**Product**
A palletizing robot arm cell: an arm, its gripper and the belt conveyor that feeds it.

**Who needs it**
- Contract packers who stack small cartons by hand over two shifts. The work hurts backs and limits the line.
- Forklifts, hurried restarts and little maintenance are normal. The cell must survive running into its own end stops.

**The work**
- Cartons 310 x 97 x 194 mm, 2.5 kg each. They arrive in rows of six, 97 mm side to side, with a 150 mm gap behind each row.
- Pallet 800 x 1,200 x 120 mm: two rows side by side in a layer, seven layers.
- Six rows a minute.
- The load stays level and can be turned about the vertical.

**Targets**
- Payload 50 kg at the tool face, gripper included.
- Reach at least 2,000 mm from the turning axis; working arc at least 270°.
- Repeatability within 1 mm.
- No dropped load if power or air fails.
- Cell mass under 1,000 kg without pallet and cartons.
- Robot's footing within 1 m x 1 m of concrete floor.

**Must fit**
- Tool face to ISO 9409-1-100-6-M8.
- Packing line's belt height, 925 mm; the feed must bridge at least 3 m and roll away for cleaning.
- 220 V three-phase, 8 kVA; air at 5 bar.
- Indoors, up to 40 °C, with dust and condensation.
- The controls cabinet and fence are separate supplies.

**Cost and making**
- 150 cells a year, mid-priced: cost matters, but downtime costs the customer more.
- The maker is a general machine and fabrication shop. Its precise machines travel less than 1 m, and tooling must pay back at this volume.

The designer's answer:

**1. What the pallet asks of the arm**
- A row weighs 15 kg and the gripper about 14 kg, so 29 kg is daily work. The drives are sized for 50 kg.
- With the pallet centred 1.5 m from the waist, the far row is about 1,655 mm out. The wrist pivot works from about 750 mm above the floor to 2,040 mm.
- Links of 900 and 1,000 mm, opened to 155°, span 1,855 mm. Offsets of 150 mm at the shoulder and 250 mm at the wrist bring the reach to 2,255 mm.

**2. Raise the shoulder**
- An 810 mm pedestal puts the shoulder at 1,350 mm, near the middle of that range.
- Bolted to the floor, the shoulder would sit at 540 mm. The top far row would then need a span of √(1,256² + 1,497²) = 1,954 mm, which the links don't have.

**3. Keep the load level with bars, not a motor**
- Four driven axes are enough: waist, shoulder, elbow and tool rotation. Two parallelograms, joined by a bell crank at the elbow, hold the wrist level.
- A fifth drive like the tool's (7.9 kg) at the wrist would add 77 N m to the elbow, whose margin is only 143 N m.
- Neither parallelogram comes within 22° of flat inside the controller's limits. Polyurethane buffers stand 2 to 3° behind them.

**4. Put the elbow motor at the elbow**
- A motor on the turret with a drive rod would save 25.5 kg at the elbow, about 220 N m at the shoulder, but adds a lever, a rod and more pivots.
- The shoulder can carry the weight. The crank therefore runs round the motor, on two thin bearings of 200 mm bore.

**5. Torque, axis by axis**

| Axis | Needed | Rated / peak |
|---|---|---|
| Waist | acceleration only | 1,763 / 4,407 N m |
| Shoulder | about 2,370 N m | 2,775 / 6,937 N m |
| Elbow | about 935 N m | 1,078 / 2,695 N m |
| Wrist | acceleration only | 167 / 417 N m |

- At the shoulder the payload takes 50 × 9.81 × 1.855 = 910 N m. The arm's own weight makes up the rest, an estimate to be tested.
- Fully out and loaded, the arm has an inertia of about 500 kg m². The waist's peak gives 8.8 rad/s², so it reaches its 82°/s in under 0.2 s.
- One arc minute at the shoulder moves the load 0.5 mm. That calls for cycloidal reducers, whose own bearings also carry the links.
- The waist's own gear pair sits before its 41:1 reducer. Its play shows as 0.2 / 132.5 / 41 × 2,255 = 0.08 mm at full reach.

**6. Iron below the elbow, aluminium above**
- Base, turret and lower arm are ductile iron. At its waist the lower arm is a box of about 158 x 112 mm with 9 mm walls. With its rounded corners counted, the shoulder's full peak would give about 6,937,000 / 155,000 = 45 MPa there.
- Forearm, crank and wrist housing are A356-T6. An iron forearm would weigh more than twice as much, and the elbow has only 143 N m to spare.
- Sand casting suits 150 a year: a pattern is affordable, a die isn't. It asks for draft, 3 mm of machining stock and cores that can be supported and shaken out.

**7. Survive the end stops**
- At the elbow, peak torque and load put (2,695 + 935) / 0.116 = 31 kN on a buffer. The forearm's horns are 52 x 56 mm at the top and wider at the root, where bending is about 50 MPa.
- The front shoulder buffer has a steel anvil behind it, met after 5° of crush.
- The waist's dog and stop block sit in milled slots, so that the walls take the blow rather than the screws.

**8. Hold six cartons by their ends**
- Suction would hang the weight on the lids and lose it with the vacuum. Two padded jaws squeeze the row instead.
- The near cylinder (50 mm bore) gives 980 N, or 980 × 128 / 165 = 760 N at the pad. With friction of 0.3, two ends hold 456 N against the row's 147 N.
- The far cylinder (63 mm bore) runs to the end of its stroke and makes its jaw the datum.
- Pilot-operated checks keep the jaws shut without air. Every servo motor has a spring-applied brake.
- The jaw plates are 300 mm wide, inside the carton's 310 mm, so they miss the neighbouring row.

**9. Lines through the joints**
- Nine cables and an air hose rise through a 52 mm bore in the waist. They lie loose over 1.1 m, so 160° of turn is 145° a metre; the cables allow 180°.
- The valve stays on the wrist housing. Air reaches the gripper through a swivel, so no line winds round the last axis.

**10. A feed that rolls away**
- The conveyor is about 3.55 m long with a 450 mm belt. Crowned rollers and a jack screw on each side keep the belt centred.
- Castors hang 8 mm above the floor until the levelling feet are wound up.

**Making**
- Castings: iron and A356 from sand moulds, then milled. The lower arm's two seats are cut on one fixture plate that is shifted between them; so are the forearm's hub and tip, 1,000 mm apart.
- Links: plasma-cut plate, both bores in one set-up. The 1,000 mm link lies aslant to fit the mill.
- Flanges, pins, eyes and sleeves: turned. Waist gears: hobbed, case-hardened, with ground seats.
- Frames: sawn box section, welded. The pedestal's top is faced loose and then screwed on, so welding can't pull it.
- Sheet parts: laser-cut. Elbow cover: vacuum-formed.
- Bought: servo motors, reducers, bearings, seals, buffers, cylinders, valve, gearmotor, belts and cables.

**Assembly and service**
1. Join the waist reducer, turret and base; bolt them to the anchored pedestal.
2. Fit the waist motor, the shoulder drive and the buffer bar, then the lower arm.
3. Build the forearm with its drive and crank on the bench. Pick shims to the measured bearing pair.
4. Fit the forearm, then the wrist, then both links.
5. Draw the cables, grease the reducers, fit the gripper's adapter and zero each axis with an 8 mm gauge pin.
6. Fit the gripper from below with four screws; it comes off the same way.
7. Level the conveyor against the packing line.

**Check against the brief**
- Payload 50 kg: to be tested. By estimate the rated torques cover it, with 15% in hand at the elbow.
- Reach: met, 2,255 mm. Arc: met, 320°.
- Level load that can be turned: met, by the two parallelograms and the fourth axis, which turns 360° each way.
- Two rows, seven layers: met within the joint limits. The lower arm leans -2 to 70° (limits -40 and 80°), the elbow opens 59 to 98° (35 and 155°), and the forearm dips 10 to 82° (98°).
- Six rows a minute: to be tested. Two swings of about 80° take some 2.5 s of the 10 s.
- Repeatability: to be tested.
- No dropped load: brakes and checks are fitted; to be tested with power and air cut.
- End stops: missed for now, because a horn's root may yield in a hard stop, as the trade-offs say; to be tested once that is mended. The rear link comes to about 205 MPa in such a stop, and S235 yields at 235. That is too little in hand for a bar that keeps the load level, so this link is S355, which gives 355 / 205 = 1.7 for a slightly dearer plate. Neither this sum nor the horn's 31 kN counts the moving arm's energy, which must be worked out before the fillet is set.
- Mass: 460 + 14 + 160 + 150 = 784 kg by estimate; even 20% more would meet the limit. To be weighed.
- Footing: met, 740 mm square.
- Tool face: met, six M8 on a 100 mm circle round a 63 mm pilot. Belt height: met, 925 mm, with adjustable feet. Bridge: met, 3.49 m between the rollers' axes. Roll away: met, on four castors once the feet are wound up.
- Supply: the motors' ratings add up to 10 kW, and the axes move together. The cycle's greatest draw has to be worked out, and the drives limited if it passes 8 kVA; then that is to be tested. Air: met, 5 bar on the 50 mm bore gives the grip's 980 N.
- Heat, dust and condensation: the arm's pivots and reducers are sealed, and the base drains; the jaws turn in open bronze bushes. To be tested.
- Forklifts: nothing on the cell stops a truck. Bollards are still to be raised with the buyer.
- Cost: not costed. Parts, hours and patterns need pricing at 150 cells a year before release.

**Trade-offs I accept**
- The fillet at a horn's root may reach A356-T6's yield of 180 MPa locally in a hard stop. It needs a test. Before that, and before release, the fillet must be enlarged, to a radius still to be worked out that keeps this peak safely below yield. The model doesn't have this yet: its fillet is 6 mm.
- After a full-speed crash the buffers are renewed.
- Open jaws need about 80 mm beyond each end of a row, so two rows can't stand tight end to end. The feed's 150 mm gap is enough.

design.py (build123d, millimetres) builds the pieces and their assembly, and ends with product, the parts list, where each made piece names the folder of its shop programs. Part 1 of 6:

FILE: design.py
"""Four-axis palletizing robot with clamp gripper, on its pedestal between a belt conveyor and a pallet."""

import functools
import math
from bisect import bisect
from itertools import accumulate
from typing import NamedTuple

from build123d import *


# ---------------------------------------------------------------- Axes and links
PEDESTAL_H = 810
TURRET_UP = 270  # base face to the turret's underside
SHOULDER_OUT, SHOULDER_UP = 150, 270  # from the waist axis and the turret's underside
LOWER_L, FORE_L = 900, 1000
WRIST_OUT, FLANGE_DROP = 250, 178
REAR_LEG, REAR_ANGLE = 500, 28  # short sides of the two parallelograms
FRONT_LEG, FRONT_ANGLE = 360, 135
SWING, LEAN, DIP = 2.5, 2.5, 12.5
JAW_OPEN = 11
LEAN_LIMITS, INCLUDED_LIMITS, OVERRUN = (-40, 80), (35, 155), 2  # the controller's limits, and how far beyond them the buffers stand
RISE_STOP, DIP_STOP = 25, 100  # forearm above and below level: 20 degrees before the front parallelogram would lie flat, 7 before its link would touch the crank
WAIST_BUFFER, SHOULDER_BUFFER, ELBOW_BUFFER = (36, 25), (50, 40), (40, 25)  # diameter, height

# ---------------------------------------------------------------- Shop standards
PITCH = {3: 0.5, 4: 0.7, 5: 0.8, 6: 1, 8: 1.25, 10: 1.5, 12: 1.75, 16: 2, 20: 2.5}
TAP_DRILL = {3: 2.5, 4: 3.3, 5: 4.2, 6: 5, 8: 6.8, 10: 8.5, 12: 10.2, 16: 14, 20: 17.5}
CLEARANCE = {3: 3.4, 4: 4.5, 5: 5.5, 6: 6.6, 8: 9, 10: 11, 12: 13.5, 16: 17.5, 20: 22}
CAP_HEAD = {3: (5.5, 2.5), 4: (7, 3), 5: (8.5, 4), 6: (10, 5), 8: (13, 6), 10: (16, 8), 12: (18, 10), 16: (24, 14), 20: (30, 17)}  # head, key
HEX_HEAD = {8: (13, 5.3)}  # across flats, height
SUNK_HEAD = 2.24  # of the thread's diameter
POINT, JIG_POINT = math.tan(math.radians(20)), math.tan(math.radians(31))  # cones of a 140 and a 118 degree drill
LEAD_IN, SEAL_CHAMFER = 1, 1.4  # the larger one crushes a 1 mm O-ring by 15% at the root of a motor's spigot
STOCK = 3  # machining stock on castings
CAST_TEMPER = "T6"  # the A356 castings go to a heat treater before any cut: solution treated, quenched and aged to a yield of 180 MPa, 75 HB
DRAFT = 1.2  # of the castings; the pattern maker's small fillets in their inside corners are left off
SLIP, PILOT_SLIP, WIDE_SLIP = 0.04, 0.03, 0.12  # play of pins, of the spigots that centre gears, and of other spigots, taken off the shaft
TIGHT = 0.02  # interference of bearing seats
DOWEL_L = 16  # of the dowels that clock the gripper, and each reducer on both its faces
DIAMOND_LAND = 1 / 6  # of its diameter: a dowel beside a spigot or another dowel is a diamond pin, relieved along the line between the two
ZERO_PIN = 8  # each axis has two holes that this gauge pin joins at its zero: lower arm upright, forearm level, waist and tool straight
UP, DOWN = (0, 0, 1), (0, 0, -1)
FOOT = (Align.CENTER, Align.CENTER, Align.MIN)
UPRIGHT = Rot(-90, 0, 0)  # in a side frame, turns Z upward
FLIP = Rot(180, 0, 0)


# ---------------------------------------------------------------- Sketches and machined features
def polar(r, angle, about=(0, 0)):
    return (about[0] + r * math.cos(math.radians(angle)), about[1] + r * math.sin(math.radians(angle)))


def ring(d, count, z=0, first=0, frame=Pos()):
    """Points evenly spaced on a circle."""
    return [tuple((frame * Pos(*polar(d / 2, first + 360 * k / count), z)).position) for k in range(count)]


def outline(corners, z=0, facing=1):
    """A flat face through corners (x, y) or (x, y, radius), at height z, looking up or down."""
    edges, ends = [], []
    for k, corner in enumerate(corners):
        before, here, after = (Vector(c[0], c[1], z) for c in (corners[k - 1], corner, corners[(k + 1) % len(corners)]))
        if len(corner) == 2:
            ends.append((here, None, here))
            continue
        a, b = (before - here).normalized(), (after - here).normalized()
        half = math.acos(a.dot(b)) / 2
        reach = corner[2] / math.tan(half)
        ends.append((here + a * reach, here + (a + b).normalized() * corner[2] * (1 / math.sin(half) - 1), here + b * reach))
    for (start, middle, end), following in zip(ends, ends[1:] + ends[:1]):
        if middle is not None:
            edges.append(Edge.make_three_point_arc(start, middle, end))
        if (following[0] - end).length > 1e-6:
            edges.append(Edge.make_line(end, following[0]))
    face = Face(Wire(edges))
    return face if face.normal_at().Z * facing > 0 else -face


def oblong(x0, x1, y0, y1, r=0):
    return [(x, y, r) if r else (x, y) for x, y in ((x0, y0), (x1, y0), (x1, y1), (x0, y1))]


def octagon(size, corner):
    h = size / 2
    return [(h, corner - h), (h, h - corner), (h - corner, h), (corner - h, h), (-h, h - corner), (-h, corner - h), (corner - h, -h), (h - corner, -h)]


def half_section(corners):
    """Corners (r, z) as a face to revolve about Z."""
    return Plane.XZ * outline(corners)


def stepped(z, *steps, bore=False, edge=0.5):
    """The line (r, z) of a turned face, from z upward through steps (diameter, length); its outer corners are chamfered."""
    points, side = [], -1 if bore else 1
    for k, (d, length) in enumerate(steps):
        r = d / 2
        low = k == 0 or side * (d - steps[k - 1][0]) > 2 * edge
        high = k == len(steps) - 1 or side * (d - steps[k + 1][0]) > 2 * edge
        points += [(r - side * edge, z), (r, z + edge)] if low else [(r, z)]
        z += length
        points += [(r, z - edge), (r - side * edge, z)] if high else [(r, z)]
    return points


class Turned(NamedTuple):
    """A round piece: its outer line and its bore, both rising along Z."""
    outer: list
    inner: list = []

    def section(self):
        return half_section(self.outer + (self.inner[::-1] or [(0, self.outer[-1][1]), (0, self.outer[0][1])]))


class Cut(NamedTuple):
    """Like features, cut from the points "at" against the direction "out"."""
    kind: str  # drill, tap, ream, bore (a seat with a lead-in) or face
    at: list
    out: tuple
    d: float
    depth: float
    blind: bool = False
    seat: tuple = ()  # counterbore (diameter, depth) or countersink (diameter,)
    core: float = 0  # the hole or the air that is there before
    lead: float = LEAD_IN
    point: float = POINT

    @property
    def drilled(self):
        """Diameter and depth of the drill that goes first."""
        if self.kind == "tap":
            return TAP_DRILL[self.d], self.depth + 2.5 * PITCH[self.d] * self.blind
        if self.kind == "ream":
            return round(self.d - 0.25, 2), self.depth + 0.5 * self.blind
        return self.d, self.depth

    def places(self, lift=0):
        """Where the head of each screw bears, or a place so far above it."""
        sunk = self.seat[1] if len(self.seat) == 2 else 0
        return [Location(Plane(point, z_dir=self.out)) * Pos(0, 0, lift - sunk) for point in self.at]

    def tool(self):
        r, (pilot, deep) = self.d / 2, self.drilled
        mouth = [(r, 0)]
        if self.kind == "bore":
            mouth = [(r + self.lead, 0), (r, -self.lead)]
        if len(self.seat) == 1:
            mouth = [(self.seat[0] / 2, 0), (r, r - self.seat[0] / 2)]
        if len(self.seat) == 2:
            mouth = [(self.seat[0] / 2, 0), (self.seat[0] / 2, -self.seat[1]), (r, -self.seat[1])]
        floor = [(pilot / 2, -self.depth), (pilot / 2, -deep)] if deep > self.depth else []
        tip = deep + self.point * pilot / 2 * self.blind
        return Solid.revolve(half_section([(0, 0), *mouth, (r, -self.depth), *floor, (0, -tip)]), 360, Axis.Z)


class Flat(NamedTuple):
    """An oblong pad, milled down by depth: "at" is its middle after the cut, its length lies along "along"."""
    at: tuple
    out: tuple
    along: tuple
    length: float
    width: float
    depth: float
    r: float = 0  # of the corners, where the cutter can't run out


def tapped(at, out, d, depth, blind=True):
    return Cut("tap", at, out, d, depth, blind)


def clear(at, out, bolt, depth, seat=()):
    return Cut("drill", at, out, CLEARANCE[bolt], depth, seat=seat)


def sunk(at, out, bolt, depth):
    return clear(at, out, bolt, depth, (round(SUNK_HEAD * bolt, 2),))


def reamed(at, out, d, depth=DOWEL_L / 2 + 1, blind=True):
    return Cut("ream", at, out, d, depth, blind)


def faced(at, out, d, stock=STOCK + 1, core=0):
    """A round land through the point "at"."""
    return Cut("face", [tuple(Vector(at) + Vector(out) * stock)], out, d, stock, core=core)


def machine(*features):
    """Takes the features out of the piece that is being built."""
    for f in features:
        if isinstance(f, Flat):
            extrude(Plane(f.at, f.along, f.out) * outline(oblong(-f.length / 2, f.length / 2, -f.width / 2, f.width / 2, f.r)), f.depth, mode=Mode.SUBTRACT)
        else:
            with Locations(*[Location(Plane(point, z_dir=f.out)) for point in f.at]):
                add(f.tool(), mode=Mode.SUBTRACT)


def barrel(r, z0, z1, at=(0, 0), draft=0, mode=Mode.ADD):
    """Adds a cylinder along Z to the piece that is being built; with draft it narrows from z0 to z1."""
    plane, high = Plane((*at, z0), (1, 0, 0), (0, 0, z1 - z0)), abs(z1 - z0)
    add(Solid.make_cone(r, r - high * math.tan(math.radians(draft)), high, plane) if draft else Solid.make_cylinder(r, high, plane), mode=mode)


def ridged(r, z0, z1, at=(0, 0)):
    """A cylinder along Z whose end z1 rises to a ridge along X: draft for a mould that parts at y = 0."""
    way, rise = math.copysign(1, z1 - z0), r * math.tan(math.radians(DRAFT))
    roof = Plane.YZ.offset(-r - 1) * outline([(-r - 1, z0), (r + 1, z0), (r + 1, z1), (0, z1 + way * rise), (-r - 1, z1)])
    return Pos(*at) * (Solid.extrude(roof, (2 * r + 2, 0, 0)) & Solid.make_cylinder(r, abs(z1 - z0) + 2 * rise, Plane((0, 0, z0), (1, 0, 0), (0, 0, way))))


def section(x, y0, y1, z0, z1, n):
    """A link's outline across X: y0 to y1 wide at z = 0, where the mould parts, and z0 to z1 high. n: 2 an ellipse, 6 nearly square."""
    y, half, edges = (y0 + y1) / 2, (y1 - y0) / 2, []
    for high in (z1, z0):
        lean = min(math.tan(math.radians(2 * DRAFT)) * abs(high), 0.6 * half)
        turns = [k * math.pi / 400 for k in range(401)]
        rise = [abs(math.sin(t)) ** (2 / n) if 0 < k < 400 else 0 for k, t in enumerate(turns)]
        fine = [Vector(x, y + (half - lean * r) * math.copysign(abs(math.cos(t)) ** (2 / n), math.cos(t)), high * r) for t, r in zip(turns, rise)]
        run = [0, *accumulate((b - a).length for a, b in zip(fine, fine[1:]))]
        spots = [(bisect(run, s := run[-1] * k / 16) - 1, s) for k in range(1, 16)]
        points = [fine[0], *(fine[i] + (fine[i + 1] - fine[i]) * ((s - run[i]) / (run[i + 1] - run[i])) for i, s in spots), fine[-1]]
        ways = [Vector(0, -lean, way * high).normalized() * (run[-1] / 16) for way in (1, -1)]
        edges.append(Edge.make_spline(points, ways, parameters=list(range(17)), scale=False))
    return Wire(edges)


def even(rows, count):
    """Rows at even steps, on curves that pass through the given ones and never overshoot them."""
    steps = [math.hypot(b[0] - a[0], max(abs(v - u) for u, v in zip(a[1:5], b[1:5]))) for a, b in zip(rows, rows[1:])]
    rates = [[(v - u) / h for u, v in zip(a, b)] for a, b, h in zip(rows, rows[1:], steps)]
    slopes = [rates[0], *([2 * p * q / (p + q) if p * q > 0 else 0 for p, q in zip(a, b)] for a, b in zip(rates, rates[1:])), rates[-1]]
    for i in range(count):
        s, k = i * sum(steps) / (count - 1), 0
        while k < len(steps) - 1 and s > steps[k]:
            s, k = s - steps[k], k + 1
        t, h = s / steps[k], steps[k]
        yield [(1 + 2 * t) * (1 - t) ** 2 * a + t * (1 - t) ** 2 * h * p + t * t * (3 - 2 * t) * b + t * t * (t - 1) * h * q
               for a, b, p, q in zip(rows[k], rows[k + 1], slopes[k], slopes[k + 1])]


def body(rows, count=24, frame=Plane.XY):
    """A smooth solid along X through rows (x, y0, y1, z0, z1, n)."""
    return Solid.make_loft([frame * section(*row) for row in even(rows, count)])


def thinned(rows, wall):
    """The rows of the room inside a wall."""
    return [(x, y0 + wall, y1 - wall, z0 + wall, z1 - wall, n) for x, y0, y1, z0, z1, n in rows]


# ---------------------------------------------------------------- Bought drive units, catalogue sizes
class Motor(NamedTuple):
    """An AC servo with brake and encoder. The flange's face is z = 0, the shaft points to +z, the sockets to +x."""
    name: str
    flange: float
    corners: float
    flange_t: float
    pcd: float
    bolt: int
    spigot: float
    size: float
    bevel: float
    stator_l: float
    brake_l: float
    encoder_d: float
    encoder_l: float
    shaft: float
    shaft_l: float
    key: tuple  # width, height over the shaft
    end_screw: int
    socket: int  # the power socket's thread
    kg: float

    def holes(self, z=0, frame=Pos()):
        return ring(self.pcd, 4, z, 45, frame)


class Reducer(NamedTuple):
    """A two-stage cycloidal reducer. The back of the case's flange is z = 0, the output points to +z."""
    name: str
    flange: float
    flange_t: float
    pcd: float
    bolts: int
    bolt: int
    spigot: float
    spigot_l: float
    tail: float
    front: float
    out: float
    out_d: float
    out_pcd: float
    out_bolts: int
    out_bolt: int
    out_thread: float
    sleeve: float
    dowel: int
    kg: float
    hollow: float = 0

    def case_holes(self, z=0, frame=Pos()):
        return ring(self.pcd, self.bolts, z, 180 / self.bolts, frame)

    def out_holes(self, z=0, frame=Pos()):
        return ring(self.out_pcd, self.out_bolts, z, 0, frame)

    def case_pin(self, z=0, frame=Pos()):
        return ring(self.pcd, 1, z, 0, frame)

    def out_pin(self, z=0, frame=Pos()):
        return ring(self.out_pcd, 1, z, 180 / self.out_bolts, frame)

    def outlet(self, z=0, frame=Pos()):
        """Grease comes in on the motor's side, passes discs and bearings, and leaves by this M8 port in the carrier."""
        return ring(2 * self.hollow, 1, z, 45, frame)


WAIST_MOTOR = Motor("AC servo motor 3 kW 2000 rpm 220 V, shaft seal, 24 V brake, thermal protector, 23-bit absolute encoder", 180, 228, 18, 200, 12, 114.3, 150, 32, 185, 60, 110, 45, 35, 60, (10, 3), 8, 40, 18)
SHOULDER_MOTOR = WAIST_MOTOR._replace(name="AC servo motor 4 kW 2000 rpm 220 V, shaft seal, 24 V brake, thermal protector, 23-bit absolute encoder", stator_l=255, encoder_l=30, kg=22)
ELBOW_MOTOR = Motor("AC servo motor 2 kW 2000 rpm 220 V, shaft seal, 24 V brake, thermal protector, 23-bit absolute encoder", 130, 165, 12, 145, 8, 110, 122, 32, 98, 40, 84, 32, 22, 45, (8, 3), 6, 23, 8.5)
WRIST_MOTOR = Motor("AC servo motor 1 kW 3000 rpm 220 V, shaft seal, 24 V brake, thermal protector, 23-bit absolute encoder", 80, 104, 8, 90, 5, 70, 76, 21, 88, 34, 64, 28, 19, 30, (6, 2.5), 4, 17, 3.2)
WAIST_REDUCER = Reducer("hollow cycloidal reducer RV-200C class 41:1, 1960 N m", 350, 25, 330, 16, 12, 305, 12, 36, 85, 95, 250, 190, 12, 16, 30, 90, 8, 52, 60)
SHOULDER_REDUCER = Reducer("cycloidal reducer RV-320E class 171:1, 3136 N m", 325, 25, 304, 16, 12, 284, 15, 22, 78, 90, 240, 170, 12, 16, 30, 50, 8, 42)
ELBOW_REDUCER = Reducer("cycloidal reducer RV-110E class 145:1, 1078 N m", 244, 18, 226, 12, 10, 208, 15, 48, 34, 42, 182, 140, 12, 12, 23, 36, 8, 17)
WRIST_REDUCER = Reducer("cycloidal reducer RV-20E class 81:1, 167 N m", 147, 14, 135, 12, 6, 120, 8, 12, 42, 48, 104, 82, 6, 8, 16, 29, 6, 4.7)
WAIST_STAGE, SHOULDER_RATIO, ELBOW_RATIO, WRIST_RATIO = 41, 171, 145, 81
MODULE, PINION_TEETH, GEAR_TEETH, BACKLASH = 2.5, 30, 106, 0.1  # waist gear pair
SPIGOT_H, SHAFT_SHOULDER = 5, 6  # of every motor
MOTOR_SEAL = (6, 18)  # over the shaft's diameter: bore and outside of the lip seal in every motor's spigot, which keeps the grease from its brake
BEARING = (25, 52, 15)  # 6205-2RS, in every link pivot
CRANK_BEARING = (200, 250, 24)  # 71840
TIP_BEARING, TIP_SEAL = (25, 52, 16.25), (32, 55, 8)  # 30205 and its lip seal, on each side of the wrist pivot

# ---------------------------------------------------------------- Base: Z up, origin on the waist axis in the mounting face
PEDESTAL_X = 25  # middle of the foot and of the pedestal
FOOT_L, FOOT_W, FOOT_T, FOOT_R, FOOT_WAIST = 550, 500, 28, 50, 14
EAR_R, EAR_H = 46, 45
BARREL_R, BARREL_H, COLLAR_R, COLLAR_H, BASE_WALL = 236, 196, 193, TURRET_UP - 4, 11
DECK = TURRET_UP - WAIST_REDUCER.out  # the carrier's face
DECK_UNDER, DECK_HOLE, PILOT_H = DECK - 22, 66, 5
NECK_W, BOX_W, BOX_FROM, BOX_END, BOX_H, BOX_ROOM, BOX_ROOF = 210, 236, 290, 394, 175, 184, 158
STOP_X, STOP_L, STOP_W, STOP_H, STOP_PAD = 240, 70, 40, 80, 200
KEY_DEEP, KEY_PLAY, KEY_WALL = 10, 0.1, 13  # stop block and dog stand in slots, whose walls take the blow
LIFT_BOSSES, LIFT_R, SEAM_R = ring(2 * BARREL_R - 20, 2, BARREL_H, 130), 24, 6
LOOM_CLAMP_AT, LOOM_CLAMP, LOOM_CLAMP_SPAN = (190, 25), (84, 66, 30), 68  # under the neck's roof
BATTERY_X, BATTERY = 335, (64, 110, 58)
BASE_SOLE = Flat((PEDESTAL_X + 50, 0, 0), DOWN, (1, 0, 0), FOOT_L + 130, FOOT_W + 20, STOCK + 1)
BASE_BOLTS = clear([(PEDESTAL_X + i * (FOOT_L / 2 - FOOT_R), j * (FOOT_W / 2 - FOOT_R), EAR_H) for i in (-1, 1) for j in (-1, 1)], UP, 20, EAR_H, (40, 15))
BASE_DOWELS = Cut("ream", [(255, -125, 0), (-215, 110, 0)], DOWN, 12, 15, True)
DECK_FACE = faced((0, 0, DECK + PILOT_H), UP, WAIST_REDUCER.out_d + 46, core=DECK_HOLE)
DECK_PILOT = Cut("bore", [(0, 0, DECK + PILOT_H)], UP, WAIST_REDUCER.out_d, PILOT_H, core=DECK_HOLE)
TUBE_FLANGE = (76, 4)  # of the cable tube, shut in under the reducer
DECK_RECESS = Cut("face", [(0, 0, DECK)], UP, TUBE_FLANGE[0] + 2, TUBE_FLANGE[1] + 0.1, core=DECK_HOLE)
DECK_BOLTS = clear(WAIST_REDUCER.out_holes(DECK_UNDER - 1), DOWN, WAIST_REDUCER.out_bolt, DECK - DECK_UNDER + 1, (27, 3))
DECK_PIN = reamed(WAIST_REDUCER.out_pin(-DECK, FLIP), UP, WAIST_REDUCER.dowel)
DECK_DRAIN = Cut("drill", WAIST_REDUCER.outlet(-DECK, FLIP), UP, 18, DECK - DECK_UNDER + 1)  # for the reducer's drain fitting
STOP_SLOT = Flat((STOP_X + 4, 0, STOP_PAD), UP, (1, 0, 0), STOP_L + 26, STOP_W + KEY_PLAY, KEY_DEEP + 1, 9)
STOP_THREADS = tapped([(STOP_X + i * 18, 0, STOP_PAD) for i in (-1, 1)], UP, 16, 30)
LIFT_THREADS = tapped(LIFT_BOSSES, UP, 12, 20)  # for eye bolts
LOOM_CLAMP_THREADS = tapped([(LOOM_CLAMP_AT[0], LOOM_CLAMP_AT[1] + j * LOOM_CLAMP_SPAN / 2, BOX_ROOF) for j in (-1, 1)], DOWN, 6, 16)
WAIST_ZERO_AT = (16, -13)  # beside the dog's middle, and below the turret's underside
BASE_ZERO = reamed([(-COLLAR_R, -WAIST_ZERO_AT[0], TURRET_UP + WAIST_ZERO_AT[1])], (-1, 0, 0), ZERO_PIN, 15, False)
BOX_LAND = Flat(((BOX_FROM + BOX_END) / 2 + 4, 0, BOX_H), UP, (1, 0, 0), BOX_END - BOX_FROM + 12, BOX_W + 10, STOCK + 1)
BATTERY_THREADS = tapped([(BATTERY_X, j * (BATTERY[1] / 2 + 8), BOX_H) for j in (-1, 1)], UP, 5, 17, False)
BATTERY_WAY = Cut("drill", [(BATTERY_X, 0, BOX_H)], UP, 16, 17)
TROUGH_R, TROUGH_FLOOR, DRAIN_FALL, DRAIN_L = 162, DECK - 6, 5, 73  # the trough round the deck drains outward, through the barrel's far side
DRAIN_MOUTHS = [Rot(0, 0, angle) * Pos(TROUGH_R, 0, TROUGH_FLOOR + 3) * Rot(0, DRAIN_FALL, 0) * Pos(DRAIN_L, 0) for angle in (45, 75, 105)]
DRAINS = [Cut("drill", [tuple(mouth.position)], tuple(mouth.x_axis.direction), 10, DRAIN_L, True, point=JIG_POINT) for mouth in DRAIN_MOUTHS]
TROUGH_PORTS = tapped(ring(2 * TROUGH_R, 6, TROUGH_FLOOR), UP, 8, 14, False)  # for the screws that hold it on the mill; plugged with sealant
BASE_EARTH_THREAD = tapped([(0, 60, DECK_UNDER)], DOWN, 5, 9)
PLATE_THREADS = tapped([(BOX_END, j * 103, z) for j in (-1, 1) for z in (25, 88, 151)], (1, 0, 0), 6, 14)


def foot_outline():
    """An oblong that is drawn in between its four ears."""
    x, y, ear = FOOT_L / 2, FOOT_W / 2, 2 * FOOT_R
    corner = [(x - FOOT_WAIST, y - ear - 20, 30), (x, y - ear + 10, 30), (x, y, FOOT_R), (x - ear + 10, y, 30), (x - ear - 20, y - FOOT_WAIST, 30)]
    return [(PEDESTAL_X + i * u, j * v, r) for i, j in ((1, 1), (-1, 1), (-1, -1), (1, -1)) for u, v, r in corner[::i * j]]


def base_block(corners, top, r):
    """A drafted block from the sole upward, rounded along its top."""
    with BuildPart() as block:
        extrude(outline(corners, -STOCK), top + STOCK, taper=DRAFT)
        fillet(block.edges().group_by(Axis.Z)[-1], r)
    return block.part


@functools.cache
def base_skin():
    with BuildPart() as skin:
        extrude(outline(foot_outline(), -STOCK), FOOT_T + STOCK, taper=2 * DRAFT)
        fillet(skin.edges().group_by(Axis.Z)[-1], 6)
        for x, y, _ in BASE_BOLTS.at:  # bolt ears
            with Locations((x, y)):
                add(Solid.revolve(half_section([(0, 5), (EAR_R, 5), (EAR_R - 4, EAR_H, 7), (0, EAR_H)]), 360, Axis.Z))
        well, land = COLLAR_R - 12, DECK + PILOT_H + STOCK
        revolve(half_section([(0, -STOCK), (BARREL_R + 8, -STOCK), (BARREL_R + 7, FOOT_T + 1), (BARREL_R, FOOT_T + 9, 12), (BARREL_R - 4, BARREL_H - 14, 20), (COLLAR_R + 1, BARREL_H, 8),
                              (COLLAR_R - 1, COLLAR_H, 3), (well + 1, COLLAR_H, 3), (well - 2, TROUGH_FLOOR, 8), (WAIST_REDUCER.out_d / 2 + 20, TROUGH_FLOOR, 5),
                              (WAIST_REDUCER.out_d / 2 + 14, land), (0, land)]), Axis.Z)
        for x, y, z in LIFT_BOSSES:
            barrel(LIFT_R + 3, 5, z, (x, y), DRAFT)
        for way in (-1, 1):  # seam ribs
            add(Solid.make_cone(SEAM_R + 2, SEAM_R - 2, BARREL_H - 26, Plane((0, way * (BARREL_R - 3), 5), z_dir=(0, -way * 0.01, 1))))
        add(base_block(oblong(COLLAR_R - 24, BOX_FROM + 40, -NECK_W / 2, NECK_W / 2, 20), BOX_H - 7, 12))  # neck
        add(base_block(oblong(BOX_FROM, BOX_END + 30, -BOX_W / 2, BOX_W / 2, 18), BOX_H + STOCK, 11))  # connector box
        split(bisect_by=Plane.YZ.offset(BOX_END), keep=Keep.BOTTOM)
        pad = oblong(STOP_X - STOP_L / 2 - 2, STOP_X + STOP_L / 2 + 4, -STOP_W / 2 - KEY_WALL - 3, STOP_W / 2 + KEY_WALL + 3, 10)
        extrude(outline(pad, BOX_H - 12), STOP_PAD + KEY_DEEP - BOX_H + 12, taper=3 * DRAFT)
    return skin.part


@functools.cache
def base_room():
    """The hollow under the deck, open to the floor and to the connector box."""
    with BuildPart() as room:
        r = BARREL_R - BASE_WALL
        revolve(half_section([(0, -STOCK), (r + 1, -STOCK), (r - 4, DECK_UNDER + 4, 30), (150, DECK_UNDER + 4, 20), (130, DECK_UNDER), (DECK_HOLE / 2 + 1, DECK_UNDER, 5),
                              (DECK_HOLE / 2, DECK + PILOT_H + STOCK + 2), (0, DECK + PILOT_H + STOCK + 2)]), Axis.Z)
        extrude(Plane.YZ.offset(140) * outline(oblong(-BOX_ROOM / 2, BOX_ROOM / 2, 12, BOX_ROOF, 14)), BOX_END + 10 - 140)
    return room.part


def make_base():
    with BuildPart() as base:
        add(base_skin())
        add(base_room(), mode=Mode.SUBTRACT)
        machine(BASE_SOLE, DECK_FACE, DECK_PILOT, DECK_RECESS, STOP_SLOT, BOX_LAND, *DRAINS, TROUGH_PORTS, DECK_PIN, DECK_DRAIN, BASE_ZERO)
        machine(BASE_BOLTS, BASE_DOWELS, DECK_BOLTS, STOP_THREADS, BATTERY_THREADS, BATTERY_WAY, PLATE_THREADS, BASE_EARTH_THREAD, LIFT_THREADS, LOOM_CLAMP_THREADS)
    return base.part


# ---------------------------------------------------------------- Turret. It and the arm's pieces lie in side frames: X rearward, Y up, Z along the joints' axes
RISE, FALL = (0, 1, 0), (0, -1, 0)
DISC_R, DISC_H, PAD_H = 200, 86, 104
SHOULDER_AT = (-SHOULDER_OUT, SHOULDER_UP)
LUG_AT = polar(REAR_LEG, REAR_ANGLE, SHOULDER_AT)
DRUM_R, DRUM_FACE, DRUM_BACK, LIP_T = 180, -40, -140, 25
DRUM_SEAT, BOLT_FACE = DRUM_FACE - LIP_T, DRUM_FACE + 2  # both faces of the lip are machined, and the screws' face stands proud of the drum
CONDUIT_R, CONDUIT_ANGLE, CONDUIT_HEADING = 215, 50, 90  # the clamp of the shoulder's conduit, on an ear of the drum
CONDUIT_D, CONDUIT_CLAMP, CONDUIT_CLAMP_SPAN, CONDUIT_EAR_T = 36, (70, 48, 30), 54, 22
ON_CONDUIT_EAR = Pos(*polar(CONDUIT_R, CONDUIT_ANGLE, SHOULDER_AT), DRUM_FACE) * Rot(0, 0, CONDUIT_HEADING)
BOSS_R, BOSS_T, LUG_T = 40, 44, 30  # every link pin's boss
CHAMBER_R, BAY_FLOOR, CHAMBER_ROOF = 146, 34, 73  # gear chamber; the shoulder drum stands on its thick wall
WAIST_MOTOR_ANGLE = 44
WAIST_MOTOR_AT = polar(MODULE * (PINION_TEETH + GEAR_TEETH) / 2, WAIST_MOTOR_ANGLE)  # in plan
POD = [(0, 34, 222, 18, PAD_H + 8), (-170, 37, 219, 22, PAD_H + 4), (-214, 39, 204, 24, PAD_H + STOCK)]  # under the waist motor: z, x0, x1, y0, y1
GEAR_BEARING, TUBE_SEAL = (80, 100, 10), (60, 75, 8)  # 61816 over the centre gear, and the seal on the cable tube
GEAR_FLOAT = 0.5  # end room over that bearing's outer ring: the reducer's input sleeve alone locates the centre gear
HOIST_H = 62
TUBE_BOSS_R, TUBE_BOSS_H, TUBE_GROMMET = 46, 116, (64, 18)  # the cables' grip on the turret
DOG_R, DOG_L, DOG_W, DOG_LOW = 228, 60, 50, -44
NOSE = -DOG_R - DOG_L / 2
BUFFER_Z, BUFFER_BAR_T, BAR_SEAT, BAR_HEEL = 66, 50, 92, -80  # the bar that carries both shoulder buffers
BRACKET = [(NOSE, 62, 6), (-186, 16), (-150, 16), (BAR_HEEL, 76), (BAR_HEEL, BAR_SEAT + STOCK + 1), (NOSE, BAR_SEAT + STOCK + 1)]
LUG_RIB = [(40, 60), (138, 60), (138, 85), (112, 90, 16), (112, 156, 16), (66, 156, 16), (66, 90, 16), (40, 85)]
LUG_OUTLINE = [(118, 60), (196, 60), (196, 185, 60), polar(36, -22, LUG_AT), polar(36, 158, LUG_AT), (146, 250, 90), (72, 165, 20), (72, 60)]
ON_WAIST_MOTOR = UPRIGHT * Pos(*WAIST_MOTOR_AT)
TURRET_SOLE = faced((0, 0, 0), FALL, 2 * DISC_R + 16, core=290)
TURRET_PILOT = Cut("bore", [(0, 0, 0)], FALL, WAIST_REDUCER.spigot, WAIST_REDUCER.spigot_l + 1, core=290)
TURRET_THREADS = tapped(WAIST_REDUCER.case_holes(0, UPRIGHT), FALL, WAIST_REDUCER.bolt, 23)
TURRET_PIN = reamed(WAIST_REDUCER.case_pin(0, UPRIGHT), FALL, WAIST_REDUCER.dowel)
ROOF_LAND = faced((0, CHAMBER_ROOF - 1, 0), FALL, 124, core=54)
GEAR_BEARING_SEAT = Cut("bore", [(0, CHAMBER_ROOF - 1, 0)], FALL, GEAR_BEARING[1], GEAR_BEARING[2] + GEAR_FLOAT, core=54)  # H7: the outer ring slides in
BEARING_RELIEF = Cut("face", [(0, CHAMBER_ROOF - 1 + GEAR_BEARING_SEAT.depth, 0)], FALL, 92, 1 - GEAR_FLOAT, core=54)
TUBE_SEAL_SEAT = Cut("bore", [(0, CHAMBER_ROOF + GEAR_BEARING[2], 0)], FALL, *TUBE_SEAL[1:], core=54)
SEAL_TOP = CHAMBER_ROOF + GEAR_BEARING[2] + TUBE_SEAL[2]
TUBE_WAY = Cut("face", [(0, SEAL_TOP, 0)], FALL, TUBE_GROMMET[0], TUBE_BOSS_H - SEAL_TOP + 1, core=54)
MOTOR_LAND = Flat((145, PAD_H, -155), RISE, (0, 0, 1), 266, 230, 9, 31.5)
WAIST_MOTOR_PILOT = Cut("bore", ring(0, 1, PAD_H, 0, ON_WAIST_MOTOR), RISE, WAIST_MOTOR.spigot, SPIGOT_H + 2, core=72, lead=SEAL_CHAMFER)
PINION_WAY = Cut("face", ring(0, 1, PAD_H - SPIGOT_H - 2, 0, ON_WAIST_MOTOR), RISE, 86, PAD_H - SPIGOT_H - CHAMBER_ROOF + 2, core=72)
WAIST_MOTOR_THREADS = tapped(WAIST_MOTOR.holes(PAD_H, ON_WAIST_MOTOR), RISE, WAIST_MOTOR.bolt, 20)
WAIST_GREASE = tapped([(220, 55, -WAIST_MOTOR_AT[1])], (1, 0, 0), 8, 20, False)  # into the pinion's bay
CHAMBER_PORTS = tapped([(x, DISC_H + 4, z) for x, z in ((-56, 112), (-10, 74), (36, 126), (92, 92))], RISE, 8, DISC_H - CHAMBER_ROOF + 6, False)  # for the screws that hold it on the mill; plugged with sealant
TURRET_FIXINGS = [clear([(x, y, z)], UP, 6, deep) for x, y, z, deep in ((SHOULDER_AT[0], 462, DRUM_FACE, 101), (150, 190, 16, 32), (228, 376, 16, 32))]  # for the screws that hold it on the mill
DRUM_LAND = faced((*SHOULDER_AT, DRUM_SEAT), DOWN, SHOULDER_REDUCER.flange + 2, core=276)
DRUM_PILOT = Cut("bore", [(*SHOULDER_AT, DRUM_SEAT)], DOWN, SHOULDER_REDUCER.spigot, BOLT_FACE - DRUM_SEAT + 1, core=276)
BOLT_LAND = faced((*SHOULDER_AT, BOLT_FACE), UP, SHOULDER_REDUCER.flange + 6, core=276)
DRUM_HOLES = clear(SHOULDER_REDUCER.case_holes(DRUM_SEAT, Pos(*SHOULDER_AT)), DOWN, SHOULDER_REDUCER.bolt, DRUM_PILOT.depth)
DRUM_PIN = reamed(SHOULDER_REDUCER.case_pin(DRUM_SEAT, Pos(*SHOULDER_AT)), DOWN, SHOULDER_REDUCER.dowel)
SHOULDER_ZERO_R, SHOULDER_ZERO_ANGLE = 172, 12
DRUM_ZERO = reamed([(*polar(SHOULDER_ZERO_R, SHOULDER_ZERO_ANGLE, SHOULDER_AT), DRUM_FACE)], UP, ZERO_PIN, 15)
DOG_SLOT = Flat((-DOG_R - 1, KEY_DEEP + 1, 0), FALL, (1, 0, 0), DOG_L + 22, DOG_W + KEY_PLAY, KEY_DEEP + 1, 9)
DOG_THREADS = tapped([(-DOG_R + i * 14, DOG_SLOT.depth, 0) for i in (-1, 1)], FALL, 16, 28)
BAR_LAND = Flat((-190, BAR_SEAT, 46), RISE, (1, 0, 0), 276, 106, STOCK + 2, 31.5)
BUFFER_BAR_THREADS = tapped([(x, BAR_SEAT, BUFFER_Z) for x in (-160, -210)], RISE, 12, 25)
HOIST_THREAD = tapped([(SHOULDER_AT[0], SHOULDER_UP + DRUM_R + HOIST_H, -80)], RISE, 16, 30)
CONDUIT_THREADS = tapped(ring(CONDUIT_CLAMP_SPAN, 2, 0, 90, ON_CONDUIT_EAR), UP, 6, 14)


def pin_boss(at, middle):
    """The two lands and the bore of a link pin's boss, from the near side and the far side."""
    near, far = (*at, middle + BOSS_T / 2), (*at, middle - BOSS_T / 2)
    return faced(near, UP, 2 * BOSS_R + 4), faced(far, DOWN, 2 * BOSS_R + 4), Cut("bore", [far], DOWN, BEARING[0], BOSS_T + 1)


LUG_BOSS = pin_boss(LUG_AT, 0)


def cast_boss(at, middle, parting, r=BOSS_R, thick=BOSS_T):
    """Adds a pin boss with its stock, drafted both ways from the parting."""
    for way in (-1, 1):
        barrel(r, parting, middle + way * (thick / 2 + STOCK), at, 2 * DRAFT)


def drum_outline():
    """The shoulder drum's face with its saddle and its hoist lug, looking to the far side."""
    x, y = SHOULDER_AT
    with BuildSketch() as drum:
        with Locations(SHOULDER_AT):
            Circle(DRUM_R)
        Polygon((-194, 60), (26, 60), (26, PAD_H), (-26, 150), (-56, y - 60), (-232, y - 60), (-232, 130), align=None)
        with Locations((x, y + DRUM_R + HOIST_H / 2 - 10)):
            RectangleRounded(48, HOIST_H + 20, 10)
    return Pos(0, 0, DRUM_FACE) * -drum.face()


@functools.cache
def turret_skin():
    with BuildPart() as skin:
        revolve(outline([(0, -STOCK), (DISC_R, -STOCK), (DISC_R, DISC_H + 6, 24), (0, DISC_H + 6)]), Axis.Y)
        roof = [(DISC_H - 5, -DISC_R - 10), (DISC_H + 4, 0), (DISC_H - 5, DISC_R + 10), (DISC_H + 20, DISC_R + 10), (DISC_H + 20, -DISC_R - 10)]
        extrude(Plane.YZ * outline(roof), DISC_R + 10, both=True, mode=Mode.SUBTRACT)
        r, top = TUBE_BOSS_R, TUBE_BOSS_H + 0.7
        revolve(outline([(0, DISC_H - 10), (r + 10, DISC_H - 10), (r + 10, DISC_H), (r, DISC_H + 8), (r - 2, top - 1), (0, top)]), Axis.Y)  # boss round the cables
        extrude(outline(oblong(-176, 40, 62, PAD_H - 1, 6), -8, -1), 128, taper=DRAFT)  # thick roof under the drum
        for way in (-1, 1):  # nose for the dog
            extrude(outline(oblong(NOSE, -180, 1, DISC_H - 6, 6), 0, way), DOG_W / 2 + KEY_WALL, taper=DRAFT)
        extrude(outline(BRACKET), BUFFER_Z + BUFFER_BAR_T / 2 + 3, taper=DRAFT)
        extrude(drum_outline(), DRUM_FACE - DRUM_BACK, taper=DRAFT)
        barrel(BOLT_LAND.d / 2 - 1, DRUM_FACE, BOLT_FACE + STOCK, SHOULDER_AT)
        ear = [(-75, 42), (-46, -8, 10), (-20, -40, 10), (20, -40, 10), (20, 42)]
        extrude(ON_CONDUIT_EAR * outline(ear, 0, -1), CONDUIT_EAR_T, taper=DRAFT)
        loft([outline(oblong(*row, 8), z) for z, *row in POD], ruled=True)
        for way in (-1, 1):  # link lug
            extrude(outline(LUG_OUTLINE, 0, way), LUG_T / 2, taper=2 * DRAFT)
        cast_boss(LUG_AT, 0, 0)
        extrude(outline(LUG_RIB), 75, taper=3 * DRAFT)  # rib at the lug's foot
    return skin.part


@functools.cache
def turret_room():
    """The gear chamber with the pinion's bay, its mouth below, and the ways for the cable tube and the pinion above."""
    with BuildPart() as room:
        land = CHAMBER_ROOF - 1 - STOCK
        revolve(outline([(0, -STOCK - 1), (CHAMBER_R, -STOCK - 1), (CHAMBER_R + 1, CHAMBER_ROOF - 1, 10), (64, CHAMBER_ROOF + 1),
                         (60, land), (27, land), (27, TUBE_BOSS_H + 20), (0, TUBE_BOSS_H + 20)]), Axis.Y)
        with Locations(ON_WAIST_MOTOR):
            add(Solid.revolve(half_section([(0, BAY_FLOOR), (80, BAY_FLOOR, 6), (80, CHAMBER_ROOF, 6), (36, CHAMBER_ROOF, 4), (36, PAD_H + 20), (0, PAD_H + 20)]), 360, Axis.Z))
    return room.part


def drum_room():
    """The well for the shoulder reducer, open to the far side, and the hole in its lip."""
    r, floor, top = SHOULDER_REDUCER.flange / 2 + 2, DRUM_SEAT - STOCK, BOLT_FACE + STOCK + 1
    section = half_section([(0, top), (138, top), (139, floor), (r, floor), (r + 2, DRUM_BACK - 1), (0, DRUM_BACK - 1)])
    return Pos(*SHOULDER_AT) * Solid.revolve(section, 360, Axis.Z)


def make_turret():
    with BuildPart() as turret:
        add(turret_skin())
        add([turret_room(), drum_room()], mode=Mode.SUBTRACT)
        machine(TURRET_SOLE, TURRET_PILOT, TURRET_THREADS, ROOF_LAND, GEAR_BEARING_SEAT, BEARING_RELIEF, TUBE_SEAL_SEAT, TUBE_WAY, TURRET_PIN, DOG_SLOT, DOG_THREADS)
        machine(MOTOR_LAND, WAIST_MOTOR_PILOT, PINION_WAY, WAIST_MOTOR_THREADS, WAIST_GREASE, CHAMBER_PORTS, HOIST_THREAD, BAR_LAND, BUFFER_BAR_THREADS)
        machine(DRUM_LAND, DRUM_PILOT, BOLT_LAND, DRUM_HOLES, DRUM_PIN, DRUM_ZERO, CONDUIT_THREADS, *LUG_BOSS, *TURRET_FIXINGS)
    return turret.part


# ---------------------------------------------------------------- Lower arm: X from the shoulder to the elbow
ACROSS = Plane((0, 0, 0), (1, 0, 0), (0, -1, 0))  # rows give the depth along Z, then the width along Y
LOWER_ROWS = [  # x, far face, near face, half width, fullness
    (-122, 14, 62, 22, 3), (-108, 10, 72, 60, 3.5), (-70, 8, 98, 102, 4.5), (0, 8, 136, 123, 5), (70, 8, 170, 119, 4.5), (135, 16, 190, 107, 4),
    (220, 50, 197, 94, 4.2), (330, 72, 197, 85, 4.2), (540, 80, 192, 79, 4.2), (710, 83, 179, 85, 4.2), (810, 84, 160, 96, 4), (900, 86, 134, 96, 4), (960, 90, 124, 70, 4)]
LOWER_WALL, STEP_WALL = 9, 13
PANEL_ROWS = [(135, 193, 62), (220, 200, 57), (330, 200, 52), (540, 195, 47), (710, 182, 47), (810, 163, 50)]  # the raised panel on the near face: x, face, half width
SHIELD, SHIELD_R = Pos(760, 0, 178) * Rot(0, 10, 0), 55  # a round pad ends the panel below the head, and follows its slope
HUB_R, HEAD_R, HUB_POCKET, HEAD_POCKET = 127, 104, 104, 85
HUB_FLOOR, HEAD_FACE = 28, 140
ELBOW_FACE, FORE_BACK = 40, -45  # the forearm's faces at the hub
HEAD_SEAT = ELBOW_FACE + ELBOW_REDUCER.out
HEAD_FLOOR = HEAD_SEAT + 20
ON_ELBOW = Pos(LOWER_L, 0)
LOWER_WINDOWS, WINDOW_FACES = [(340, 30), (630, 30)], (67, 78)  # cable windows in the far face: x and radius, and their z
CLAMP_PADS = [faced((x, 0, z), UP, 48) for x, z in ((490, 201), (630, 195))]  # for the user's hose clamps
LABEL_PAD = Flat((412, 0, 202), UP, (1, 0, 0), 100, 50, STOCK + 1)  # for the type label
CLAMP_THREADS = [tapped([(*pad.at[0][:2], pad.at[0][2] - pad.depth)], UP, 8, 18, False) for pad in CLAMP_PADS]
RELIEF_R, RELIEF_DEEP = 48, 6  # in the middle of both seats, with six holes for the screws that hold the arm on the mill
LOWER_SEATS = [(0, 0, HUB_FLOOR), (LOWER_L, HEAD_SEAT, HEAD_FLOOR)]  # x, the seat and the pocket's floor
LOWER_FIXINGS = [clear(ring(60, 6, floor + 3, 0, Pos(x, 0)), UP, 6, floor + 3 - seat) for x, seat, floor in LOWER_SEATS]
CORE_WAYS = [(0, 120, 60, 60), (LOWER_L, 112, 70, 16)]  # from each pocket into the hollow; they carry both ends of its core, and drain it: the pocket's x; z, width, height
ELBOW_BUFFER_AT = (784, 98, 106)
ELBOW_BUFFER_THREADS = [tapped([(ELBOW_BUFFER_AT[0], way * ELBOW_BUFFER_AT[1], ELBOW_BUFFER_AT[2])], (0, way, 0), 8, 26, False) for way in (1, -1)]  # folded and stretched
SHOULDER_STRIKER, STRIKER_SPAN = (135, 123), (72, 160)  # the pad that lands on the front shoulder buffer: where, and its ends along X
HEEL_R, HEEL = 154, (48, 44, 180)  # the lug that lands on the rear one: where it strikes; its length, width and reach
HEEL_ZERO = reamed([(*polar(SHOULDER_ZERO_R, SHOULDER_ZERO_ANGLE - 90), BUFFER_Z + HEEL[1] / 2)], UP, ZERO_PIN, HEEL[1], False)
ELBOW_ZERO_R = 155
HEAD_ZERO = reamed([(LOWER_L - ELBOW_ZERO_R, 0, 66)], DOWN, ZERO_PIN, 15)
ARM_CLIP_THREAD = tapped([(700, 0, 72)], DOWN, 5, 12)
ARM_PINS = [reamed(g.out_pin(z, frame), DOWN, g.dowel) for g, z, frame in ((SHOULDER_REDUCER, 0, Pos()), (ELBOW_REDUCER, HEAD_SEAT, ON_ELBOW))]
OUTLET_WAYS = [Cut("drill", [(x, 0, floor + 3)], UP, 16, floor + 3 - seat) for x, seat, floor in LOWER_SEATS]  # to the reducers' grease outlets
HUB_LAND = faced((0, 0, -PILOT_H), DOWN, 2 * HUB_R + 8, 6, 2 * RELIEF_R)
HUB_PILOT = Cut("bore", [(0, 0, -PILOT_H)], DOWN, SHOULDER_REDUCER.out_d, PILOT_H, core=2 * RELIEF_R)
HUB_BOLTS = clear(SHOULDER_REDUCER.out_holes(HUB_FLOOR + 4), UP, SHOULDER_REDUCER.out_bolt, HUB_FLOOR + 4, (26, 6))
HEAD_LAND = faced((LOWER_L, 0, HEAD_SEAT - PILOT_H), DOWN, 2 * HEAD_R + 8, 6, 2 * RELIEF_R)
HEAD_PILOT = Cut("bore", [(LOWER_L, 0, HEAD_SEAT - PILOT_H)], DOWN, ELBOW_REDUCER.out_d, PILOT_H, core=2 * RELIEF_R)
HEAD_BOLTS = clear(ELBOW_REDUCER.out_holes(HEAD_FLOOR + 4, ON_ELBOW), UP, ELBOW_REDUCER.out_bolt, HEAD_FLOOR + 4 - HEAD_SEAT, (20, 6))
HEAD_RIM = faced((LOWER_L, 0, HEAD_FACE), UP, 2 * HEAD_R + 34, 38, 2 * HEAD_POCKET - 6)
HEAD_SCREWS = [polar(95, angle) for angle in (-25, 72, 102, 190, 280)]  # about the elbow, X level
ELBOW_PLATE_SCREWS = HEAD_SCREWS[:3]
HEAD_THREADS = tapped([tuple((ON_ELBOW * Rot(0, 0, -90 - LEAN) * Pos(*p, HEAD_FACE)).position) for p in HEAD_SCREWS], UP, 6, 13)


def lower_rows():
    return [(x, far, near, -half, half, n) for x, far, near, half, n in LOWER_ROWS]


def hub_pocket(r, floor, top):
    """A bolt pocket, open to the near side."""
    return Solid.revolve(half_section([(0, floor + 2), (r, floor, 4), (r + 1, top), (0, top)]), 360, Axis.Z)

@functools.cache
def lower_arm_skin():
    with BuildPart() as skin:
        add(body(lower_rows(), 30, ACROSS))
        add(body([(x, face - 40, face, -half, half, 12) for x, face, half in PANEL_ROWS], 16, ACROSS))
        add(SHIELD * ridged(SHIELD_R, -24, 0))
        (x, _, z), half = LABEL_PAD.at, LABEL_PAD.width / 2 - 1
        extrude(Plane.YZ.offset(x) * outline([(-half, z - 10), (half, z - 10), (half, z + 2), (0, z + STOCK), (-half, z + 2)]), LABEL_PAD.length / 2 - 1, both=True)
        revolve(half_section([(0, 0), (HUB_R, 0), (HUB_R, 34, 12), (HUB_POCKET - 10, 66), (0, 66)]), Axis.Z)
        add(ridged(HUB_R, 0, -PILOT_H - STOCK))
        add([ridged(HEAD_R, HEAD_FLOOR, z, (LOWER_L, 0)) for z in (HEAD_SEAT - PILOT_H - STOCK, HEAD_FACE + STOCK)])
        add([ridged(pad.d / 2 - 3, 170, pad.at[0][2] - 1, pad.at[0][:2]) for pad in CLAMP_PADS])
        add([ridged(r + 9, 100, z + 1, (x, 0)) for (x, r), z in zip(LOWER_WINDOWS, WINDOW_FACES)])  # seats for the grommets
        add([ridged(hole.d + 7, 88, hole.at[0][2] + 0.3, hole.at[0][:2]) for hole in (HEAD_ZERO, ARM_CLIP_THREAD)])
        heel = oblong(-1, HEEL[0] - 1, BUFFER_Z - HEEL[1] / 2, BUFFER_Z + HEEL[1] / 2, 6)
        extrude(Plane.XZ.offset(HUB_POCKET - 10) * outline(heel), HEEL[2] - HUB_POCKET + 10, taper=DRAFT)
        with Locations(*[thread.places()[0] * FLIP for thread in ELBOW_BUFFER_THREADS]):
            Cone(ELBOW_BUFFER[0] / 2, ELBOW_BUFFER[0] / 2 + 2, ELBOW_BUFFER_AT[1] - 20, align=FOOT)
        striker = oblong(*STRIKER_SPAN, BUFFER_Z - BUFFER_BAR_T / 2, BUFFER_Z + BUFFER_BAR_T / 2, 16)
        extrude(Plane.XZ.offset(-SHOULDER_STRIKER[1]) * outline(striker), 40, taper=-5 * DRAFT)
    return skin.part


@functools.cache
def lower_arm_room():
    """The hollow between the two pockets, with its ways into them and its cable windows."""
    with BuildPart() as room:
        add(body(thinned(lower_rows()[4:-1], LOWER_WALL), 20, ACROSS))
        barrel(HUB_POCKET + 12, -20, 220, mode=Mode.SUBTRACT)
        barrel(HEAD_R - 3, 60, 220, (LOWER_L, 0), mode=Mode.SUBTRACT)
        barrel(HEAD_RIM.d / 2 + STEP_WALL, HEAD_FACE - STEP_WALL, 220, (LOWER_L, 0), mode=Mode.SUBTRACT)  # the wall follows the step round the head
        for x, r in LOWER_WINDOWS:
            barrel(r, 60, 125, (x, 0))
        for (x, z, wide, high), way in zip(CORE_WAYS, (1, -1)):
            extrude(Plane.YZ.offset(x + way * 60) * outline(oblong(-wide / 2, wide / 2, z - high / 2, z + high / 2, high / 2 - 2)), way * 65)
    return room.part


def lower_arm_pockets(top=210):
    reliefs = [ridged(RELIEF_R, seat + RELIEF_DEEP, seat - 36, (x, 0)) for x, seat in ((0, 0), (LOWER_L, HEAD_SEAT))]
    return [hub_pocket(HUB_POCKET, HUB_FLOOR, top), ON_ELBOW * hub_pocket(HEAD_POCKET, HEAD_FLOOR, top), *reliefs]


def make_lower_arm():
    with BuildPart() as arm:
        add(lower_arm_skin())
        add(lower_arm_room(), mode=Mode.SUBTRACT)
        add(lower_arm_pockets(), mode=Mode.SUBTRACT)
        machine(HUB_LAND, HUB_PILOT, HEAD_LAND, HEAD_PILOT, HEAD_RIM, *CLAMP_PADS, LABEL_PAD)
        machine(HUB_BOLTS, HEAD_BOLTS, HEAD_THREADS, *CLAMP_THREADS, *ELBOW_BUFFER_THREADS, *LOWER_FIXINGS)
        machine(*ARM_PINS, *OUTLET_WAYS, HEEL_ZERO, HEAD_ZERO, ARM_CLIP_THREAD)
    return arm.part


# ---------------------------------------------------------------- Forearm: X from the elbow to the wrist pivot
FORE_ROWS = [(20, 126), (130, 116), (250, 101), (450, 79), (650, 64), (860, 50), (FORE_L, 42)]  # x, half height
FORE_SIDES, FORE_FULL, FORE_WALL = (-41, 36), 9, 8
FORE_HUB_R, TIP_R, TIP_HALF = 130, 45, 48
FORE_CHAMBER_R, FORE_CHAMBER_FLOOR = 100, -13
ELBOW_MOTOR_FACE, STUB_PILOT = -39, 186
FORE_WINDOWS = [(290, 24), (560, 24), (850, 24)]  # cable and core windows in the far face: x, radius
STUB_PCD, STUB_BOLTS = 230, 12
FORE_LAND = faced((0, 0, ELBOW_FACE), UP, 2 * FORE_HUB_R + 6, core=2 * FORE_CHAMBER_R - 4)
FORE_PILOT = Cut("bore", [(0, 0, ELBOW_FACE)], UP, ELBOW_REDUCER.spigot, ELBOW_REDUCER.spigot_l + 1, core=2 * FORE_CHAMBER_R - 4)
FORE_THREADS = tapped(ELBOW_REDUCER.case_holes(ELBOW_FACE), UP, ELBOW_REDUCER.bolt, 25)
FORE_PIN = reamed(ELBOW_REDUCER.case_pin(ELBOW_FACE), UP, ELBOW_REDUCER.dowel)
FORE_ZERO = reamed([(0, ELBOW_ZERO_R, FORE_SIDES[1])], UP, ZERO_PIN, FORE_SIDES[1], False)
STUB_LAND = faced((0, 0, FORE_BACK), DOWN, 2 * FORE_HUB_R + 6, core=STUB_PILOT - 10)
STUB_SEAT = Cut("bore", [(0, 0, FORE_BACK)], DOWN, STUB_PILOT, ELBOW_MOTOR_FACE - FORE_BACK, core=100)
ELBOW_MOTOR_PILOT = Cut("bore", [(0, 0, ELBOW_MOTOR_FACE)], DOWN, ELBOW_MOTOR.spigot, FORE_CHAMBER_FLOOR - ELBOW_MOTOR_FACE + 1, core=100, lead=SEAL_CHAMFER)
ELBOW_MOTOR_THREADS = tapped(ELBOW_MOTOR.holes(ELBOW_MOTOR_FACE), DOWN, ELBOW_MOTOR.bolt, 20)
STUB_THREADS = tapped(ring(STUB_PCD, STUB_BOLTS, FORE_BACK), DOWN, 8, 21)
TIP_LANDS = [faced((FORE_L, 0, way * TIP_HALF), (0, 0, way), 2 * TIP_R + 4, core=38) for way in (1, -1)]
TIP_SHOULDER = 23.5  # each bearing's cup stops on it
TIP_WAY = Cut("face", [(FORE_L, 0, TIP_SHOULDER)], UP, 45, 2 * TIP_SHOULDER + 1, core=38)
TIP_SEATS = [Cut("bore", [(FORE_L, 0, way * (TIP_HALF - TIP_SEAL[2]))], (0, 0, way), TIP_BEARING[1] - 2 * TIGHT, TIP_HALF - TIP_SEAL[2] - TIP_SHOULDER, core=38, lead=0.5) for way in (1, -1)]
TIP_SEAL_SEATS = [Cut("bore", [(FORE_L, 0, way * TIP_HALF)], (0, 0, way), *TIP_SEAL[1:], core=38) for way in (1, -1)]
TIP_GREASE = tapped([(FORE_L, TIP_R, 0)], RISE, 6, TIP_R - TIP_WAY.d / 2 + 1, False)
HORN, HORN_TOP, HORN_DRAFT, HORN_BLEND = (52, 56), 128, 4, 6  # two horns meet the lower arm's buffers, folded and stretched: width and depth at the top
HORN_OFF = ELBOW_BUFFER_AT[1] + ELBOW_BUFFER[1] + HORN[1] / 2 + (HORN_TOP - ELBOW_BUFFER_AT[2] + ELBOW_BUFFER[0] / 2 - 5) * math.tan(math.radians(HORN_DRAFT))
HORNS = [Rot(0, 0, included - way * OVERRUN - 180) * Pos(ELBOW_BUFFER_AT[0] - LOWER_L, way * HORN_OFF) for included, way in zip(INCLUDED_LIMITS, (1, -1))]  # Y along each buffer
HORN_TOPS = [faced(ring(0, 1, HORN_TOP, 0, horn)[0], UP, 76) for horn in HORNS]
EAR_BACK, EAR_WELL_R = -30, 25  # the ear that carries the second horn is hollowed from its far side
CRANK_MID = -79
CRANK_TAIL, TAIL_FACE, TAIL_STRIKE = Rot(0, 0, 299), 25, 195  # a tail on the crank's hub, behind the lower arm
CRANK_STRIKES = [Pos(-165, 86) * Rot(0, 0, 38), CRANK_TAIL * Pos(TAIL_STRIKE, TAIL_FACE) * Rot(0, 0, 90)]  # on the crank's front leg and on its tail; X into the metal
POST_SEATS = [Rot(0, 0, -180 - dip) * strike * Pos(-ELBOW_BUFFER[1] - 0.5, 0, CRANK_MID) for dip, strike in zip((-RISE_STOP, DIP_STOP), CRANK_STRIKES)]
POST, POST_END = [(*tuple((seat * Pos(0, way * 27)).position)[:2], 6) for seat in POST_SEATS for way in (-1, 1)], -146  # on the far face, with a buffer for each of them
POST_BUFFER_THREADS = [tapped([tuple(seat.position)], tuple((seat * Rot(0, DRAFT, 0)).x_axis.direction), 8, 16) for seat in POST_SEATS]
POST_CLIP_THREAD = tapped([(194, 42, POST_END)], DOWN, 5, 12)
FORE_CLAMP_THREADS = [tapped([(x, -half - 1, 0)], FALL, 6, FORE_WALL + 3, False) for x, half in FORE_ROWS[4:6]]  # for the user's hose clamps
FORE_FIXINGS = clear([(x, 0, FORE_SIDES[1] + 1) for x, _ in FORE_WINDOWS], UP, 6, FORE_WALL + 3)  # for the screws that hold it on the mill
ELBOW_GREASE = tapped([(*polar(FORE_HUB_R, 135), 0)], (*polar(1, 135), 0), 8, FORE_HUB_R - FORE_CHAMBER_R + 3, False)


def fore_rows():
    return [(x, -half, half, *FORE_SIDES, FORE_FULL) for x, half in FORE_ROWS]


def hub_ear(out, angle, r, root, facing=1):
    """The outline of an ear on the forearm's hub, round a point so far out; root is its half width there."""
    tip, start = out + r, math.sqrt((FORE_HUB_R - 8) ** 2 - root ** 2)
    return Rot(0, 0, angle) * outline([(start, -root), (tip, -r, 0.9 * r), (tip, r, 0.9 * r), (start, root)], 0, facing)


def horn_outline(z, grown=0):
    half = [side / 2 + grown for side in HORN]
    return outline(oblong(-half[0], half[0], -half[1], half[1], 12 + grown), z)
